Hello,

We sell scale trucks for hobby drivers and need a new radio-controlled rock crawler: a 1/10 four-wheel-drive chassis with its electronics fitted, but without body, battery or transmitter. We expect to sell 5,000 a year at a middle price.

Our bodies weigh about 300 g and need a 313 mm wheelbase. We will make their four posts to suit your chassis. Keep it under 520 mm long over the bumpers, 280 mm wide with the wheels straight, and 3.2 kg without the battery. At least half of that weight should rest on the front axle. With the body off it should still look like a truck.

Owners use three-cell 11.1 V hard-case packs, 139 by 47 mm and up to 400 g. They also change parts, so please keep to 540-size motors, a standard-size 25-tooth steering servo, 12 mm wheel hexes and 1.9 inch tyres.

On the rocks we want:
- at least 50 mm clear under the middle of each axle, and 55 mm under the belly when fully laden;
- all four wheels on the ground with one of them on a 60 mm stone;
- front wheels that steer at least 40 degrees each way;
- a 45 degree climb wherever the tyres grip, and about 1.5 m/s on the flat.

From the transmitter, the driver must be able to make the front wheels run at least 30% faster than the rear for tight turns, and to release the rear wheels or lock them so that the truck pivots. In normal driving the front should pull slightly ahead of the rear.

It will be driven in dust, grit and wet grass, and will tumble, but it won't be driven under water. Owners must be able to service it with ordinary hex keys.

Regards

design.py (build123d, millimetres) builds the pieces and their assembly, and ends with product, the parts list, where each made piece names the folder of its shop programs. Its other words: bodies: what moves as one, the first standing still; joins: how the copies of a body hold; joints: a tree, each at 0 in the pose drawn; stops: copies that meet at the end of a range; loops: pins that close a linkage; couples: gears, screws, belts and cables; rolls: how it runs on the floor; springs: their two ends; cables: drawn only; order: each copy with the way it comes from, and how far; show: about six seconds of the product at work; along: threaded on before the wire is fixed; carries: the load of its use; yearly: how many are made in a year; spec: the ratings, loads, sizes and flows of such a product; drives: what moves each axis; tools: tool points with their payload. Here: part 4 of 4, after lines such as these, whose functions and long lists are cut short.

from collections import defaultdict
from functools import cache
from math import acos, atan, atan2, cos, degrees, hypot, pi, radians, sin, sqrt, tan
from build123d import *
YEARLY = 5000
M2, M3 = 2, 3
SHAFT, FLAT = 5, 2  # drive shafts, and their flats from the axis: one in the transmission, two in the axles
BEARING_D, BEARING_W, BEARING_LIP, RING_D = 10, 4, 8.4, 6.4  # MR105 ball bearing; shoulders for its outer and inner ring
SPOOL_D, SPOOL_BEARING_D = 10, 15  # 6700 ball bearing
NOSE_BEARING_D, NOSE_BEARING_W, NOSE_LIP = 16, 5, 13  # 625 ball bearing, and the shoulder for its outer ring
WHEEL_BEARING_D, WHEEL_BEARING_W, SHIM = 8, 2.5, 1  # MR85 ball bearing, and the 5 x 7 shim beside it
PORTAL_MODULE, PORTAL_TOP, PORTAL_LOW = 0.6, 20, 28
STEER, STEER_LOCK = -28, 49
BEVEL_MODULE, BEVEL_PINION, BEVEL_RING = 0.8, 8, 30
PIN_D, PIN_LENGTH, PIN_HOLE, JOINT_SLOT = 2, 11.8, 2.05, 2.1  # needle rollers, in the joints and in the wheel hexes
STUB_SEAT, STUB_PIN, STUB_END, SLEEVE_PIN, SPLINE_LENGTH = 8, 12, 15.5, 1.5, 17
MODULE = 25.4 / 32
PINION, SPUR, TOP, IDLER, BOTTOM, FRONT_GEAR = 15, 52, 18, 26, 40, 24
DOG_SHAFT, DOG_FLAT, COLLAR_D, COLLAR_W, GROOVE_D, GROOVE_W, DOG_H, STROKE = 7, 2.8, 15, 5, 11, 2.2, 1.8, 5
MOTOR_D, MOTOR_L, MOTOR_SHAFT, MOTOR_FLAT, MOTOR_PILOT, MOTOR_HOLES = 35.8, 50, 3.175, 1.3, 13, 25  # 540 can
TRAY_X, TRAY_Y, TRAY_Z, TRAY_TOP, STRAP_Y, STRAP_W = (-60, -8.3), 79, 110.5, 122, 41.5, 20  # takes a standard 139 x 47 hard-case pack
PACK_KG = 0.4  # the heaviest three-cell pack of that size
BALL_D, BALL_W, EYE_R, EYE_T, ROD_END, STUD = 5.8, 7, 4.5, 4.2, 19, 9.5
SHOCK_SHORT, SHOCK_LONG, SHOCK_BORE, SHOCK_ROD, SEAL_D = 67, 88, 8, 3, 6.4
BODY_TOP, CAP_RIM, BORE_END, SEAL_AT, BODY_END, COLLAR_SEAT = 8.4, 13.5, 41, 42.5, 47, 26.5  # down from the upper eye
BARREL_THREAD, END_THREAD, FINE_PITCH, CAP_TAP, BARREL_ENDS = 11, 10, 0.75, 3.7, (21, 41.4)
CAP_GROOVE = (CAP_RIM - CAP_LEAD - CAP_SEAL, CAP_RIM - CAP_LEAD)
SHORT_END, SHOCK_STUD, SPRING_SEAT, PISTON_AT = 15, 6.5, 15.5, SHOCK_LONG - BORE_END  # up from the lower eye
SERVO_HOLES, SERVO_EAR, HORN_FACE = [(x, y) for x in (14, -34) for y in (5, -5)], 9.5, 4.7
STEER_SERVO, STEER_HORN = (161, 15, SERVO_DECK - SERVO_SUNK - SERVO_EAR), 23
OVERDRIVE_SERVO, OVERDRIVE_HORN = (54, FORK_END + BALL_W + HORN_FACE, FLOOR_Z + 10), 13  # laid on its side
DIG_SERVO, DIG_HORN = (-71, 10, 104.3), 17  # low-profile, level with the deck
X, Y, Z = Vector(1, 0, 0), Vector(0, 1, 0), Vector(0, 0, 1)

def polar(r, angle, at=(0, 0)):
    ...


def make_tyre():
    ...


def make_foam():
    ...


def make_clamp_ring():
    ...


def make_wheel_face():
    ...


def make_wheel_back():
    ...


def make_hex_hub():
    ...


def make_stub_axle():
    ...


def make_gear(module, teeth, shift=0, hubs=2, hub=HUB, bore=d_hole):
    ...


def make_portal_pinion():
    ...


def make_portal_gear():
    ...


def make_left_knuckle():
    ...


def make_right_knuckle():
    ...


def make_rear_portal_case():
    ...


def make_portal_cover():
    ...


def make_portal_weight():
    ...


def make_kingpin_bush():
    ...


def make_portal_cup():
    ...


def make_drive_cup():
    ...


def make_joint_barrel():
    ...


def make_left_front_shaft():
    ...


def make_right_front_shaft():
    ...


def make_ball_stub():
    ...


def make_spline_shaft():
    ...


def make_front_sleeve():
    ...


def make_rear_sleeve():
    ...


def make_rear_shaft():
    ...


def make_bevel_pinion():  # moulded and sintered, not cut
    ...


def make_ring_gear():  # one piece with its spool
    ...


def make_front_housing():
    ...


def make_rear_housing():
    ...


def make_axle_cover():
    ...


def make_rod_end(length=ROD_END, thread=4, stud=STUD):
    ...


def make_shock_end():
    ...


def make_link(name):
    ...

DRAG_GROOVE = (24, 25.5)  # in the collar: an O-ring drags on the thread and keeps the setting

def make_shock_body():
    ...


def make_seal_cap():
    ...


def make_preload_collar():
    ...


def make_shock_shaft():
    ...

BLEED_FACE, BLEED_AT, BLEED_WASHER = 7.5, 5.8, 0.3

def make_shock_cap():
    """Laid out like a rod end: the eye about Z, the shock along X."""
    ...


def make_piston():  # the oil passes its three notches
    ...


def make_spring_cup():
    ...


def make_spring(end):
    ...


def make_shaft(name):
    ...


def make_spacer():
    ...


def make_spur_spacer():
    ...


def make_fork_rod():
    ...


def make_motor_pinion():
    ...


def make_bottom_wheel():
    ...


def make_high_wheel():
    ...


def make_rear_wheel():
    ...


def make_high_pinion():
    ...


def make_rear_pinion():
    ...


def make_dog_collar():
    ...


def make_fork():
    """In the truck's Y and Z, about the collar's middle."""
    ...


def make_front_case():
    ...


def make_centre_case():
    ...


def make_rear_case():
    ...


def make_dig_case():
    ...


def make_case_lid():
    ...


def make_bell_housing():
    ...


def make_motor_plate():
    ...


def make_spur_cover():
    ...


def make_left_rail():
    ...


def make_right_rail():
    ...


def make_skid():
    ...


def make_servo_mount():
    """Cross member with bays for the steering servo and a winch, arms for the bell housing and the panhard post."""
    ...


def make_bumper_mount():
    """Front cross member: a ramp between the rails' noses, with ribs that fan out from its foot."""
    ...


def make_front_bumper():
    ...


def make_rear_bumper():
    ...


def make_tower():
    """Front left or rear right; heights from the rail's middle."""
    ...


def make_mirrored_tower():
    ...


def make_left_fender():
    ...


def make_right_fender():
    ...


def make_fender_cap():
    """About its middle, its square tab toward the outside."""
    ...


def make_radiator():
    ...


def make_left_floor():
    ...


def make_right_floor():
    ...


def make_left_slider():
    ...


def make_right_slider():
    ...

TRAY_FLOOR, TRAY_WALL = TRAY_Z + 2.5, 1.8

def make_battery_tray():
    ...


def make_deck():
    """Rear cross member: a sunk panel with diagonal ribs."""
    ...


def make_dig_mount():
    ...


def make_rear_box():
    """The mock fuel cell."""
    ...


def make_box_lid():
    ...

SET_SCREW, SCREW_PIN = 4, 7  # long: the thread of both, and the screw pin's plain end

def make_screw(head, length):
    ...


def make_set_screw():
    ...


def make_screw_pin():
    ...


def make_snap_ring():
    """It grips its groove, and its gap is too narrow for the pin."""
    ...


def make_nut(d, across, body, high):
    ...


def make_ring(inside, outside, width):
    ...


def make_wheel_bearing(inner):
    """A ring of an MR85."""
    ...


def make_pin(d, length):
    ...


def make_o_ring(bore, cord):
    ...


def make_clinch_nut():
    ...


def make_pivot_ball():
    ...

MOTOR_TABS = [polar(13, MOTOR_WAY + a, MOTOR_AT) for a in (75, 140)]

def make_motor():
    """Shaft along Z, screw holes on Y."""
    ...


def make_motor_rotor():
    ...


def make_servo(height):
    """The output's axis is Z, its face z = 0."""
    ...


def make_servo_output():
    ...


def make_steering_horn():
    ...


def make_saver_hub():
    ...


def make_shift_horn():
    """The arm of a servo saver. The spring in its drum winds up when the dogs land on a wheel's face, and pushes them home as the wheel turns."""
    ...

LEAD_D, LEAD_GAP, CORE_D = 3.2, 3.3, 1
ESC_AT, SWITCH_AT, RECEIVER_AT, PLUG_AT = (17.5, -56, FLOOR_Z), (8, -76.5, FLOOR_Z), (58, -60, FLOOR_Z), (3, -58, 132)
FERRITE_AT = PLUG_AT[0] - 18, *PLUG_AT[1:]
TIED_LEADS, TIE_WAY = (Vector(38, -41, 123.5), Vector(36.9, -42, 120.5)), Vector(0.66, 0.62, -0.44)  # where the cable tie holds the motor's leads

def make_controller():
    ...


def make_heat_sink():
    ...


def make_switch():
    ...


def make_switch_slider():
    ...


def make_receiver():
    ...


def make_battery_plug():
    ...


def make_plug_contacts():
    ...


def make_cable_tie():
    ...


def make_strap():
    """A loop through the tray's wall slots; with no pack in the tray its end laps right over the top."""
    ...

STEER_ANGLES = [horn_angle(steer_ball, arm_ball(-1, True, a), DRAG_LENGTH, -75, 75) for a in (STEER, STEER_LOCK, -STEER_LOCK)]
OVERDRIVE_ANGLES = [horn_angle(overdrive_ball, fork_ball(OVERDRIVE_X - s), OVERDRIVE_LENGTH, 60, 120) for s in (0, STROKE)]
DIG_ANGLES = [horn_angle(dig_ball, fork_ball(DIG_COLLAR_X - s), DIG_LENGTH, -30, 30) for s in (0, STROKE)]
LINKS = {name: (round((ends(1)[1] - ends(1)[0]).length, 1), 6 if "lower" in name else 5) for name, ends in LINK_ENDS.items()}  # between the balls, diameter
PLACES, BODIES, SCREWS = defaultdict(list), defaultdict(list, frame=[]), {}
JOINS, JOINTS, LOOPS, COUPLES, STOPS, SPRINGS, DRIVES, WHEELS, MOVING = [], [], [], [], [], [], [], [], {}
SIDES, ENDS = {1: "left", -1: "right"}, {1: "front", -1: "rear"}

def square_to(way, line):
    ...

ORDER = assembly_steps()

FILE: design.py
INPUTS = ["rear output", "steering", "overdrive", "dig", "overdrive saver", "dig saver"] + [f"{end} {side} shock rod" for end in ENDS.values() for side in SIDES.values()]
for entry in JOINTS:
    if entry["name"] in INPUTS:  # each of these moves while the servos, the motor and the springs hold the others
        entry["after"] = {name: 0 for name in INPUTS if name != entry["name"]}

if __name__ == "__main__":
    assembly = Compound(children=[
        *[at * make_left_rail() for at in PLACES["Left rail"]],  # Left rail
        *[at * make_right_rail() for at in PLACES["Right rail"]],  # Right rail
        *[at * make_skid() for at in PLACES["Skid"]],  # Skid
        *[at * make_servo_mount() for at in PLACES["Servo mount"]],  # Servo mount
        *[at * make_bumper_mount() for at in PLACES["Bumper mount"]],  # Bumper mount
        *[at * make_deck() for at in PLACES["Deck"]],  # Deck
        *[at * make_dig_mount() for at in PLACES["Dig mount"]],  # Dig mount
        *[at * make_tower() for at in PLACES["Tower"]],  # Tower
        *[at * make_mirrored_tower() for at in PLACES["Mirrored tower"]],  # Mirrored tower
        *[at * make_front_bumper() for at in PLACES["Front bumper"]],  # Front bumper
        *[at * make_rear_bumper() for at in PLACES["Rear bumper"]],  # Rear bumper
        *[at * make_left_fender() for at in PLACES["Left fender"]],  # Left fender
        *[at * make_right_fender() for at in PLACES["Right fender"]],  # Right fender
        *[at * make_fender_cap() for at in PLACES["Fender cap"]],  # Fender cap
        *[at * make_radiator() for at in PLACES["Radiator"]],  # Radiator
        *[at * make_left_floor() for at in PLACES["Left floor"]],  # Left floor
        *[at * make_right_floor() for at in PLACES["Right floor"]],  # Right floor
        *[at * make_left_slider() for at in PLACES["Left slider"]],  # Left slider
        *[at * make_right_slider() for at in PLACES["Right slider"]],  # Right slider
        *[at * make_battery_tray() for at in PLACES["Battery tray"]],  # Battery tray
        *[at * make_rear_box() for at in PLACES["Rear box"]],  # Rear box
        *[at * make_box_lid() for at in PLACES["Box lid"]],  # Box lid
        *[at * make_spur_cover() for at in PLACES["Spur cover"]],  # Spur cover
        *[at * make_bell_housing() for at in PLACES["Bell housing"]],  # Bell housing
        *[at * make_front_case() for at in PLACES["Front case"]],  # Front case
        *[at * make_centre_case() for at in PLACES["Centre case"]],  # Centre case
        *[at * make_rear_case() for at in PLACES["Rear case"]],  # Rear case
        *[at * make_dig_case() for at in PLACES["Dig case"]],  # Dig case
        *[at * make_case_lid() for at in PLACES["Case lid"]],  # Case lid
        *[at * make_motor_plate() for at in PLACES["Motor plate"]],  # Motor plate
        *[at * make_motor_pinion() for at in PLACES["Motor pinion"]],  # Motor pinion
        *[at * make_gear(MODULE, SPUR) for at in PLACES["Spur gear"]],  # Spur gear
        *[at * make_gear(MODULE, TOP) for at in PLACES["Gear 18"]],  # Gear 18
        *[at * make_gear(MODULE, IDLER) for at in PLACES["Idler gear"]],  # Idler gear
        *[at * make_gear(MODULE, FRONT_GEAR, hubs=1) for at in PLACES["Front gear"]],  # Front gear
        *[at * make_high_pinion() for at in PLACES["High pinion"]],  # High pinion
        *[at * make_rear_pinion() for at in PLACES["Rear pinion"]],  # Rear pinion
        *[at * make_bottom_wheel() for at in PLACES["Bottom wheel"]],  # Bottom wheel
        *[at * make_high_wheel() for at in PLACES["High wheel"]],  # High wheel
        *[at * make_rear_wheel() for at in PLACES["Rear wheel"]],  # Rear wheel
        *[at * make_dog_collar() for at in PLACES["Dog collar"]],  # Dog collar
        *[at * make_fork() for at in PLACES["Fork"]],  # Fork
        *[at * make_fork_rod() for at in PLACES["Fork rod"]],  # Fork rod
        *[at * make_spacer() for at in PLACES["Spacer"]],  # Spacer
        *[at * make_spur_spacer() for at in PLACES["Spur spacer"]],  # Spur spacer
        *[at * make_shaft("top") for at in PLACES["Top shaft"]],  # Top shaft
        *[at * make_shaft("idler") for at in PLACES["Idler shaft"]],  # Idler shaft
        *[at * make_shaft("front") for at in PLACES["Front output shaft"]],  # Front output shaft
        *[at * make_shaft("selector") for at in PLACES["Selector shaft"]],  # Selector shaft
        *[at * make_shaft("rear") for at in PLACES["Rear output shaft"]],  # Rear output shaft
        *[at * make_drive_cup() for at in PLACES["Drive cup"]],  # Drive cup
        *[at * make_joint_barrel() for at in PLACES["Joint barrel"]],  # Joint barrel
        *[at * make_ball_stub() for at in PLACES["Ball stub"]],  # Ball stub
        *[at * make_spline_shaft() for at in PLACES["Spline shaft"]],  # Spline shaft
        *[at * make_front_sleeve() for at in PLACES["Front sleeve"]],  # Front sleeve
        *[at * make_rear_sleeve() for at in PLACES["Rear sleeve"]],  # Rear sleeve
        *[at * make_front_housing() for at in PLACES["Front housing"]],  # Front housing
        *[at * make_rear_housing() for at in PLACES["Rear housing"]],  # Rear housing
        *[at * make_axle_cover() for at in PLACES["Axle cover"]],  # Axle cover
        *[at * make_bevel_pinion() for at in PLACES["Bevel pinion"]],  # Bevel pinion
        *[at * make_ring_gear() for at in PLACES["Ring gear"]],  # Ring gear
        *[at * make_left_front_shaft() for at in PLACES["Left front shaft"]],  # Left front shaft
        *[at * make_right_front_shaft() for at in PLACES["Right front shaft"]],  # Right front shaft
        *[at * make_rear_shaft() for at in PLACES["Rear shaft"]],  # Rear shaft
        *[at * make_portal_cup() for at in PLACES["Portal cup"]],  # Portal cup
        *[at * make_left_knuckle() for at in PLACES["Left knuckle"]],  # Left knuckle
        *[at * make_right_knuckle() for at in PLACES["Right knuckle"]],  # Right knuckle
        *[at * make_kingpin_bush() for at in PLACES["Kingpin bush"]],  # Kingpin bush
        *[at * make_rear_portal_case() for at in PLACES["Rear portal case"]],  # Rear portal case
        *[at * make_portal_cover() for at in PLACES["Portal cover"]],  # Portal cover
        *[at * make_portal_weight() for at in PLACES["Portal weight"]],  # Portal weight
        *[at * make_portal_pinion() for at in PLACES["Portal pinion"]],  # Portal pinion
        *[at * make_portal_gear() for at in PLACES["Portal gear"]],  # Portal gear
        *[at * make_stub_axle() for at in PLACES["Stub axle"]],  # Stub axle
        *[at * make_hex_hub() for at in PLACES["Hex hub"]],  # Hex hub
        *[at * make_wheel_face() for at in PLACES["Wheel face"]],  # Wheel face
        *[at * make_wheel_back() for at in PLACES["Wheel back"]],  # Wheel back
        *[at * make_clamp_ring() for at in PLACES["Clamp ring"]],  # Clamp ring
        *[at * make_tyre() for at in PLACES["Tyre"]],  # Tyre
        *[at * make_foam() for at in PLACES["Foam"]],  # Foam
        *[at * make_rod_end() for at in PLACES["Rod end"]],  # Rod end
        *[at * make_shock_end() for at in PLACES["Shock end"]],  # Shock end
        *[at * make_shock_cap() for at in PLACES["Shock cap"]],  # Shock cap
        *[at * make_shock_body() for at in PLACES["Shock body"]],  # Shock body
        *[at * make_seal_cap() for at in PLACES["Seal cap"]],  # Seal cap
        *[at * make_preload_collar() for at in PLACES["Preload collar"]],  # Preload collar
        *[at * make_shock_shaft() for at in PLACES["Shock shaft"]],  # Shock shaft
        *[at * make_piston() for at in PLACES["Piston"]],  # Piston
        *[at * make_spring_cup() for at in PLACES["Spring cup"]],  # Spring cup
        *[at * make_spring(1) for at in PLACES["Front spring"]],  # Front spring
        *[at * make_spring(-1) for at in PLACES["Rear spring"]],  # Rear spring
        *[at * make_link("Front lower link") for at in PLACES["Front lower link"]],  # Front lower link
        *[at * make_link("Rear lower link") for at in PLACES["Rear lower link"]],  # Rear lower link
        *[at * make_link("Front upper link") for at in PLACES["Front upper link"]],  # Front upper link
        *[at * make_link("Rear upper link") for at in PLACES["Rear upper link"]],  # Rear upper link
        *[at * make_link("Panhard rod") for at in PLACES["Panhard rod"]],  # Panhard rod
        *[at * make_link("Drag link") for at in PLACES["Drag link"]],  # Drag link
        *[at * make_link("Tie rod") for at in PLACES["Tie rod"]],  # Tie rod
        *[at * make_link("Overdrive link") for at in PLACES["Overdrive link"]],  # Overdrive link
        *[at * make_link("Dig link") for at in PLACES["Dig link"]],  # Dig link
        *[at * make_motor() for at in PLACES["Motor"]],  # Motor
        *[at * make_motor_rotor() for at in PLACES["Motor rotor"]],  # Motor rotor
        *[at * make_servo(36.5) for at in PLACES["Steering servo"]],  # Steering servo
        *[at * make_servo_output() for at in PLACES["Steering servo output"]],  # Steering servo output
        *[at * make_servo(24) for at in PLACES["Shift servo"]],  # Shift servo
        *[at * make_servo_output() for at in PLACES["Shift servo output"]],  # Shift servo output
        *[at * make_steering_horn() for at in PLACES["Steering horn"]],  # Steering horn
        *[at * make_saver_hub() for at in PLACES["Saver hub"]],  # Saver hub
        *[at * make_shift_horn() for at in PLACES["Shift horn"]],  # Shift horn
        *[at * make_controller() for at in PLACES["Controller"]],  # Controller
        *[at * make_heat_sink() for at in PLACES["Heat sink"]],  # Heat sink
        *[at * make_switch() for at in PLACES["Switch"]],  # Switch
        *[at * make_switch_slider() for at in PLACES["Switch slider"]],  # Switch slider
        *[at * make_receiver() for at in PLACES["Receiver"]],  # Receiver
        *[at * make_battery_plug() for at in PLACES["Battery plug"]],  # Battery plug
        *[at * make_plug_contacts() for at in PLACES["Plug contacts"]],  # Plug contacts
        *[at * make_ring(6.8, 11, 9) for at in PLACES["Ferrite ring"]],  # Ferrite ring
        *[at * make_cable_tie() for at in PLACES["Cable tie"]],  # Cable tie
        *[at * make_strap() for at in PLACES["Battery strap"]],  # Battery strap
        *[at * make_ring(BEARING_LIP - 1.7, BEARING_D, BEARING_W) for at in PLACES["Bearing outer"]],  # Bearing outer
        *[at * make_ring(SHAFT, RING_D + 0.2, BEARING_W) for at in PLACES["Bearing inner"]],  # Bearing inner
        *[at * make_ring(11.7, SPOOL_BEARING_D, BEARING_W) for at in PLACES["Spool bearing outer"]],  # Spool bearing outer
        *[at * make_ring(SPOOL_D, 11.6, BEARING_W) for at in PLACES["Spool bearing inner"]],  # Spool bearing inner
        *[at * make_ring(8.6, NOSE_BEARING_D, NOSE_BEARING_W) for at in PLACES["Pinion bearing outer"]],  # Pinion bearing outer
        *[at * make_ring(SHAFT, 8.5, NOSE_BEARING_W) for at in PLACES["Pinion bearing inner"]],  # Pinion bearing inner
        *[at * make_wheel_bearing(False) for at in PLACES["Wheel bearing outer"]],  # Wheel bearing outer
        *[at * make_wheel_bearing(True) for at in PLACES["Wheel bearing inner"]],  # Wheel bearing inner
        *[at * make_ring(SHAFT + 0.05, 7, SHIM) for at in PLACES["Shim"]],  # Shim
        *[at * make_pivot_ball() for at in PLACES["Pivot ball"]],  # Pivot ball
        *[at * make_o_ring(SHOCK_ROD, 2) for at in PLACES["Rod seal"]],  # Rod seal
        *[at * make_o_ring(END_THREAD - 1, 1) for at in PLACES["Cap seal"]],  # Cap seal
        *[at * make_o_ring(BARREL_THREAD, 1) for at in PLACES["Collar ring"]],  # Collar ring
        *[at * make_ring(2.2, 5, BLEED_WASHER) for at in PLACES["Bleed washer"]],  # Bleed washer
        *[at * make_clinch_nut() for at in PLACES["Clinch nut"]],  # Clinch nut
        *[at * make_pin(PIN_D, PIN_LENGTH) for at in PLACES["Joint pin"]],  # Joint pin
        *[at * make_snap_ring() for at in PLACES["Snap ring"]],  # Snap ring
        *[at * make_screw_pin() for at in PLACES["Screw pin"]],  # Screw pin
        *[at * make_pin(SLEEVE_PIN, 10) for at in PLACES["Sleeve pin"]],  # Sleeve pin
        *[at * make_pin(PIN_D, PIN_LENGTH) for at in PLACES["Drive pin"]],  # Drive pin
        *[at * make_set_screw() for at in PLACES["Set screw"]],  # Set screw
        *[at * make_nut(4, 7, 3.2, 5) for at in PLACES["Lock nut M4"]],  # Lock nut M4
        *[at * make_nut(3, 5.5, 2.4, 4) for at in PLACES["Lock nut M3"]],  # Lock nut M3
        *[at * make_nut(2, 4, 1.6, 2.2) for at in PLACES["Piston nut"]],  # Piston nut
        *[at * make_screw("button", 6) for at in PLACES["Button machine screw M3x6"]],  # Button machine screw M3x6
        *[at * make_screw("button", 10) for at in PLACES["Button machine screw M3x10"]],  # Button machine screw M3x10
        *[at * make_screw("button", 12) for at in PLACES["Button machine screw M3x12"]],  # Button machine screw M3x12
        *[at * make_screw("button", 16) for at in PLACES["Button machine screw M3x16"]],  # Button machine screw M3x16
        *[at * make_screw("button", 18) for at in PLACES["Button machine screw M3x18"]],  # Button machine screw M3x18
        *[at * make_screw("button", 20) for at in PLACES["Button machine screw M3x20"]],  # Button machine screw M3x20
        *[at * make_screw("button", 22) for at in PLACES["Button machine screw M3x22"]],  # Button machine screw M3x22
        *[at * make_screw("button", 25) for at in PLACES["Button machine screw M3x25"]],  # Button machine screw M3x25
        *[at * make_screw("button", 8) for at in PLACES["Button screw M3x8"]],  # Button screw M3x8
        *[at * make_screw("button", 10) for at in PLACES["Button screw M3x10"]],  # Button screw M3x10
        *[at * make_screw("button", 12) for at in PLACES["Button screw M3x12"]],  # Button screw M3x12
        *[at * make_screw("button", 14) for at in PLACES["Button screw M3x14"]],  # Button screw M3x14
        *[at * make_screw("button", 16) for at in PLACES["Button screw M3x16"]],  # Button screw M3x16
        *[at * make_screw("small", 5) for at in PLACES["Cap screw M2x5"]],  # Cap screw M2x5
        *[at * make_screw("small", 6) for at in PLACES["Cap screw M2x6"]],  # Cap screw M2x6
        *[at * make_screw("small", 8) for at in PLACES["Cap screw M2x8"]],  # Cap screw M2x8
        *[at * make_screw("small", 12) for at in PLACES["Cap screw M2x12"]],  # Cap screw M2x12
        *[at * make_screw("small", 25) for at in PLACES["Cap screw M2x25"]],  # Cap screw M2x25
        *[at * make_screw("cap", 8) for at in PLACES["Cap screw M3x8"]],  # Cap screw M3x8
        *[at * make_screw("cap", 10) for at in PLACES["Cap screw M3x10"]],  # Cap screw M3x10
        *[at * make_screw("cap", 20) for at in PLACES["Cap screw M3x20"]],  # Cap screw M3x20
        *[at * make_screw("flat", 8) for at in PLACES["Countersunk screw M3x8"]],  # Countersunk screw M3x8
        *[at * make_screw("flat", 10) for at in PLACES["Countersunk screw M3x10"]],  # Countersunk screw M3x10
    ])


# ---------------------------------------------------------------- product
def made(material, finish, *names):
    return {name: {"folder": name.lower().replace(" ", "_"), "material": material, "finish": finish} for name in names}


def unit(bought, **pieces):
    """The pieces of one bought unit: name=(finish, grams)."""
    return {name.replace("_", " "): {"bought": bought, "finish": finish, "grams": grams} for name, (finish, grams) in pieces.items()}


def thread(male, d, pitch, start, end):
    return {"male": male, "d": d, "pitch": pitch, "from": start, "to": end}


def screw_piece(head, length, size, machine):
    standard = {"button": "ISO7380", "cap": "ISO4762", "small": "ISO4762", "flat": "ISO10642"}[head]
    if machine:
        return {"bought": f"{standard} {size}", "finish": "blackened steel"}
    d, pitch = (M2, 0.4) if head == "small" else (M3, 0.5)
    shape = {"button": "button head", "flat": "countersunk"}.get(head, "cap")
    return {"bought": f"thread-forming {shape} socket screw {size}", "material": "steel", "finish": "blackened steel", "threads": [thread(True, d, -pitch, (0, 0, -1.86 * (head == "flat")), (0, 0, -length))]}


PIECES = {
    **made("steel DC01", "black paint", "Left rail", "Right rail"),
    **made("PA6-GF30", "black plastic", "Skid", "Servo mount", "Bumper mount", "Deck", "Dig mount", "Tower", "Mirrored tower", "Spur cover", "Bell housing", "Front case", "Centre case",
               "Rear case", "Dig case", "Case lid", "Spline shaft", "Front sleeve", "Rear sleeve", "Front housing", "Rear housing", "Axle cover",
               "Left knuckle", "Right knuckle", "Rear portal case", "Portal cover", "Wheel face", "Wheel back", "Clamp ring"),
    **made("PA6", "black plastic", "Front bumper", "Rear bumper", "Left fender", "Right fender", "Fender cap", "Radiator", "Left floor", "Right floor", "Left slider", "Right slider",
               "Battery tray", "Rear box", "Box lid", "Rod end", "Shock end", "Shock cap", "Spring cup"),
    **made("acetal (POM)", "white plastic", "Piston"),
    **made("sintered steel", "dark grey steel", "Spur gear", "Gear 18", "Idler gear", "Front gear", "High pinion", "Rear pinion", "Bottom wheel", "High wheel", "Rear wheel"),
    **made("case-hardening steel 16MnCr5", "dark grey steel", "Motor pinion", "Dog collar", "Fork", "Ball stub", "Bevel pinion", "Ring gear", "Portal pinion", "Portal gear"),
    **made("alloy steel 42CrMo4", "blackened steel", "Top shaft", "Idler shaft", "Front output shaft", "Selector shaft", "Rear output shaft", "Drive cup", "Joint barrel", "Left front shaft",
               "Right front shaft", "Rear shaft", "Portal cup", "Stub axle"),
    **made("stainless steel 303", "stainless steel", "Fork rod", "Shock shaft", "Front lower link", "Rear lower link", "Front upper link", "Rear upper link", "Panhard rod", "Drag link", "Tie rod",
               "Overdrive link", "Dig link"),
    **made("aluminium 6061-T6", "aluminium", "Spacer", "Spur spacer", "Hex hub", "Shock body", "Seal cap", "Preload collar"),
    **made("aluminium 5052-H32", "black anodised aluminium", "Motor plate"),
    **made("brass C360", "brass", "Kingpin bush"),
    **made("brass C360", "black paint", "Portal weight"),
    **made("stainless steel 304", "stainless steel", "Front spring", "Rear spring"),
    **made("rubber NR", "#3a3a3c rubber", "Tyre"),
    **made("foam", "grey foam", "Foam"),
    **unit("brushed motor 540, 35 turns, 11.1 V 60 W", Motor=("black paint", 158), Motor_rotor=("steel", 2)),
    **unit("standard servo 6 V, 2 N m, 25-tooth spline", Steering_servo=("black plastic", 60), Steering_servo_output=("brass", 1.5)),
    **unit("low-profile servo 6 V, 0.6 N m, 25-tooth spline", Shift_servo=("black plastic", 37), Shift_servo_output=("brass", 1.5)),
    **unit("aluminium servo horn 25T, 23 mm", Steering_horn=("black anodised aluminium", 2)),
    **unit("spring-loaded servo saver 25T, gives either way from 0.16 N m, arm 13 and 17 mm", Saver_hub=("black anodised aluminium", 0.5), Shift_horn=("black anodised aluminium", 2.5)),
    **unit("brushed speed controller 11.1 V 60 A with 6 V 5 A regulator, low-voltage and overload cut-off", Controller=("black plastic", 45), Heat_sink=("#d8321e paint", 8)),
    **unit("slide switch 6 V 1 A in a housing", Switch=("dark grey plastic", 3), Switch_slider=("white plastic", 0.3)),
    **unit("four-channel radio receiver 2.4 GHz, 6 V", Receiver=("dark grey plastic", 8)),
    **unit("two-pole battery plug 11.1 V 60 A", Battery_plug=("grey plastic", 2), Plug_contacts=("#d8321e plastic", 1)),
    **unit("ferrite ring 11 x 6.8 x 9", Ferrite_ring=("grey plastic", 2.5)),
    **unit("nylon cable tie 2.5 x 100", Cable_tie=("black plastic", 0.2)),
    **unit("hook-and-loop strap 20 x 250", Battery_strap=("black fabric", 4.5)),
    **unit("sealed ball bearing MR105 5x10x4", Bearing_outer=("steel", 0.8), Bearing_inner=("steel", 0.4)),
    **unit("sealed ball bearing 6700 10x15x4", Spool_bearing_outer=("steel", 1.2), Spool_bearing_inner=("steel", 0.7)),
    **unit("sealed ball bearing 625 5x16x5", Pinion_bearing_outer=("steel", 3.5), Pinion_bearing_inner=("steel", 1.5)),
    **unit("shielded ball bearing MR85 5x8x2.5", Wheel_bearing_outer=("steel", 0.2), Wheel_bearing_inner=("steel", 0.2)),
    **unit("steel shim 5x7x1", Shim=("steel", 0.15)),
    **unit("stainless pivot ball 5.8 x 7, bore 3", Pivot_ball=("stainless steel", 0.6)),
    **unit("solid hardened needle roller ISO 3096 2x11.8", Joint_pin=("steel", 0.3)),
    **unit("spring-steel wire snap ring 12 x 0.8, free bore 11.8, gap 1 when fitted", Snap_ring=("blackened steel", 0.15)),
    **unit("hardened socket screw pin M3 x 2 x 11", Screw_pin=("blackened steel", 0.35)),
    **unit("spring pin ISO 8752 1.5x10", Sleeve_pin=("blackened steel", 0.1)),
    **unit("hardened needle roller DIN 5402 2x11.8", Drive_pin=("steel", 0.3)),
    **{name: {"bought": "ORING " + size, "material": "rubber NBR"} for name, size in (("Rod seal", "3x2"), ("Cap seal", "9x1"), ("Collar ring", "11x1"))},
    "Bleed washer": {"bought": "NYLON M2"}, "Clinch nut": {"bought": "CLINCH M3"}, "Set screw": {"bought": "ISO4026 M3x4", "finish": "blackened steel"},
    "Lock nut M4": {"bought": "ISO10511 M4", "finish": "blackened steel"}, "Lock nut M3": {"bought": "ISO10511 M3", "finish": "blackened steel"}, "Piston nut": {"bought": "ISO10511 M2"},
    **{name: screw_piece(*sizes) for name, sizes in SCREWS.items()},
}
THREADS = {
    "Motor": [thread(False, M3, 0.5, (0, s * MOTOR_HOLES / 2, 0), (0, s * MOTOR_HOLES / 2, -4)) for s in (1, -1)],
    **{name + " servo output": [thread(False, M3, 0.5, (0, 0, HORN_FACE - 1), (0, 0, HORN_FACE - 8))] for name in ("Steering", "Shift")},
    **{name + " horn": [thread(False, M3, 0.5, (arm, 0, HORN_FACE - 3), (arm, 0, HORN_FACE)) for arm in arms] for name, arms in (("Steering", [STEER_HORN]), ("Shift", [OVERDRIVE_HORN, DIG_HORN]))},
    **{name: [thread(True, 4, 0.7, (0, 0, -STUD), (0, 0, -1.5)), thread(True, 4, 0.7, (0, 0, length - 2 * ROD_END + 1.5), (0, 0, length - 2 * ROD_END + STUD))] for name, (length, _) in LINKS.items()},
    "Screw pin": [thread(True, M3, 0.5, (0, 0, 0), (0, 0, SET_SCREW))],
    "Rod end": [thread(False, 4, 0.7, (ROD_END, 0, 0), (ROD_END - STUD - 1, 0, 0))],
    "Shock end": [thread(False, 3, 0.5, (SHORT_END, 0, 0), (SHORT_END - SHOCK_STUD - 0.7, 0, 0))],
    "Shock shaft": [thread(True, 3, 0.5, (0, 0, SHORT_END - SHOCK_STUD), (0, 0, SHORT_END)), thread(True, 2, 0.4, (0, 0, PISTON_AT + 1.5), (0, 0, PISTON_AT + 5))],
    "Shock cap": [thread(False, END_THREAD, FINE_PITCH, (CAP_GROOVE[0] - CAP_TAP, 0, 0), (CAP_GROOVE[0], 0, 0))],
    "Shock body": [thread(True, d, FINE_PITCH, (0, 0, -a), (0, 0, -b)) for d, a, b in ((END_THREAD, BODY_TOP, CAP_GROOVE[0]), (BARREL_THREAD, *BARREL_ENDS), (END_THREAD, 42.9, BODY_END))],
    "Seal cap": [thread(False, END_THREAD, FINE_PITCH, (0, 0, -43), (0, 0, 1.5 - BODY_END))],
    "Preload collar": [thread(False, BARREL_THREAD, FINE_PITCH, (0, 0, -DRAG_GROOVE[1]), (0, 0, -28))],
}
for name, threads in THREADS.items():
    PIECES[name]["threads"] = threads
PIECES["Battery strap"]["material"] = "fabric"
PIECES["Cable tie"].update(material="PA6", flexible=True)
PIECES["Snap ring"].update(material="spring steel", flexible=True)


def tangents(points):
    points = [Vector(p) for p in points]
    legs = [(b - a).normalized() for a, b in zip(points, points[1:])]
    return [(p, (a + b).normalized()) for p, a, b in zip(points, legs[:1] + legs, legs + legs[-1:])]


def lead(d, finish, *points):
    """A lead on the frame that runs smoothly through the points."""
    return {"d": d, "finish": finish, "through": [["frame", p, way] for p, way in tangents(points)]}


def ribbon(finishes, *points):
    """Cores side by side, which lie along Y where they end."""
    across, cores = Y, [[] for _ in finishes]
    for p, way in tangents(points)[::-1]:
        across = square_to(across, way)
        for k, core in enumerate(cores):
            core.insert(0, p + across * CORE_D * (k - (len(cores) - 1) / 2))
    return [lead(CORE_D, finish, *core) for finish, core in zip(finishes, cores)]


def battery_lead(finish, s):
    """Up from the controller, and round over the battery tray into the ferrite ring and the plug."""
    y, z, r = PLUG_AT[1] + s * LEAD_GAP / 2, PLUG_AT[2], 12.5
    rise = [(2.1, -66 - 1.7 * s, 113), (1.4, -67 - 1.7 * s, 118), (-1.5, -70.5 - 1.7 * s, 124), (-7, -77 - 1.7 * s, 129.5), (-13, -81.6 - 1.7 * s, z)]
    loop = [(*polar(r + s * LEAD_GAP / 2, a, (-19, PLUG_AT[1] - r)), z) for a in range(270, 89, -30)]
    return lead(LEAD_D, finish, *rise, *loop, (FERRITE_AT[0], y, z), (PLUG_AT[0] - 3, y, z))


def to_receiver(socket):
    x, y, z = RECEIVER_AT
    return (x - 5.4 + 3.6 * socket, y + 9, z + 13), (x - 5.4 + 3.6 * socket, y + 9, z + 5)


def show_step(seconds, steering, turns, lift=0, shift=0):
    shocks = {f"{ENDS[end]} {SIDES[side]} shock rod": abs(lift) * 4.4 + 1.7 * lift * end * side for end in ENDS for side in SIDES}
    selectors = {name: shift * (angles[1] - angles[0]) for name, angles in (("overdrive", OVERDRIVE_ANGLES), ("dig", DIG_ANGLES))}
    selectors |= {name + " saver": 0 for name in selectors}
    return {"move": {"steering": steering, "rear output": -360 * turns * BEVEL_RING / BEVEL_PINION * PORTAL_LOW / PORTAL_TOP, **shocks, **selectors}, "seconds": seconds}


RED, BLACK, WHITE = "#d8321e rubber", "black rubber", "white rubber"
STRAIGHT = -STEER_ANGLES[0]

product = {
    "name": "1/10 portal-axle rock crawler chassis",
    "yearly": YEARLY,
    "pieces": PIECES,
    "bodies": dict(BODIES),
    "joins": JOINS,
    "joints": JOINTS,
    "loops": LOOPS,
    "couples": COUPLES,
    "stops": STOPS,
    "springs": SPRINGS,
    "drives": DRIVES,
    "rolls": {"along": [1, 0, 0], "wheels": WHEELS, "driven_by": "rear right wheel"},
    "tools": [{"on": "Battery tray-1", "at": [sum(TRAY_X) / 2, 0, TRAY_FLOOR], "payload_kg": PACK_KG}],
    "carries": [{"on": ["Battery tray-1"], "newtons": 10 * PACK_KG}],

    # 11.1 V, 60 A: three-cell pack (the buyer's) -> plug -> red and black leads through the ferrite ring -> controller.
    #   Motor, 25 A stalled: the controller's bridge, by the blue and yellow leads; shorted at neutral, it is the brake.
    # 6 V, 5 A: the controller's regulator, turned on by the slide switch (two-core lead) -> receiver (three-core lead, with the throttle signal).
    #   Steering servo, 2.5 A stalled: channel 1. Overdrive and dig servos, 0.8 A each: channels 3 and 4. One three-core lead each.
    # No fuse: the controller cuts the motor on overload, and when the pack runs low.
    # No stop button: without a signal at the white aerial the throttle goes to neutral, and pulling the plug cuts both rails.
    "cables": [
        battery_lead(RED, 1),
        battery_lead(BLACK, -1),
        lead(LEAD_D, "#4f7fd8 rubber", (2.1, -58, 113), (2.5, -58, 116.5), (4.6, -57.5, 120.8), (8.6, -56.5, 124), (15, -54, 125.6), (29, -47, 126), TIED_LEADS[0], (44, -32.5, 115), (49, *MOTOR_TABS[0])),
        lead(LEAD_D, "#e3cf2e rubber", (2.1, -52, 113), (2.5, -52, 116.5), (4.6, -51.5, 120.8), (8.6, -50.3, 124), (15, -49, 124), (28, -47, 122.6), TIED_LEADS[1], (42.5, -34.6, 111.5), (45.5, -28.5, 101), (49, *MOTOR_TABS[1])),
        *ribbon((RED, BLACK), (17, -76.5, 102), (30, -76, 102), (40, -70, 108), (44, -62, 115), (34.5, -60, 114)),
        *ribbon((BLACK, RED, WHITE), (34.5, -52, 114), (44, -52, 118), *to_receiver(0)),
        *ribbon((BLACK, RED, WHITE), (131, 15, 147), (120, 11, 150), (100, -2, 149), (80, -18, 139), (61, -27, 132), (35, -34, 131), (22, -42, 132), (34, -50, 131), (50, -51, 124), *to_receiver(1)),
        *ribbon((BLACK, RED, WHITE), (24, 62, 108), (17, 62, 110), (11, 55, 119), (9, 34, 132), (8, 0, 138), (14, -26, 135), (36, -38, 129), (55, -46, 125), *to_receiver(2)),
        *ribbon((BLACK, RED, WHITE), (-71, -20, 123), (-70, -30, 122), (-63, -30, 112), (-52, -29, 106), (-20, -33, 103), (0, -38, 101), (34, -39, 101), (44, -42, 108), (56, -45, 117), *to_receiver(3)),
        lead(1.2, WHITE, (62, -68, 107), (63, -58, 117), (64, -45, 128), (60, -40, 135)),
    ],
    "order": ORDER,
    "show": [show_step(0.6, STRAIGHT, 0, shift=1), show_step(0.5, STRAIGHT, 0), show_step(1.5, STRAIGHT, 0.5), show_step(1.2, STRAIGHT, 0.8, lift=1), show_step(1.2, 2 * STRAIGHT, 1.1, lift=-1), show_step(1.2, 0, 1.4)],
    "spec": {"grams": 2850, "volts": 11.1, "work": [{"drive": "steering", "by": "motor", "out": "right knuckle", "travel": 2 * STEER_LOCK, "newtons": 600, "rated": 2000}]
             + [{"drive": name, "by": "motor", "out": name + " collar", "travel": STROKE, "newtons": 8, "rated": 600} for name in ("overdrive", "dig")]},
}
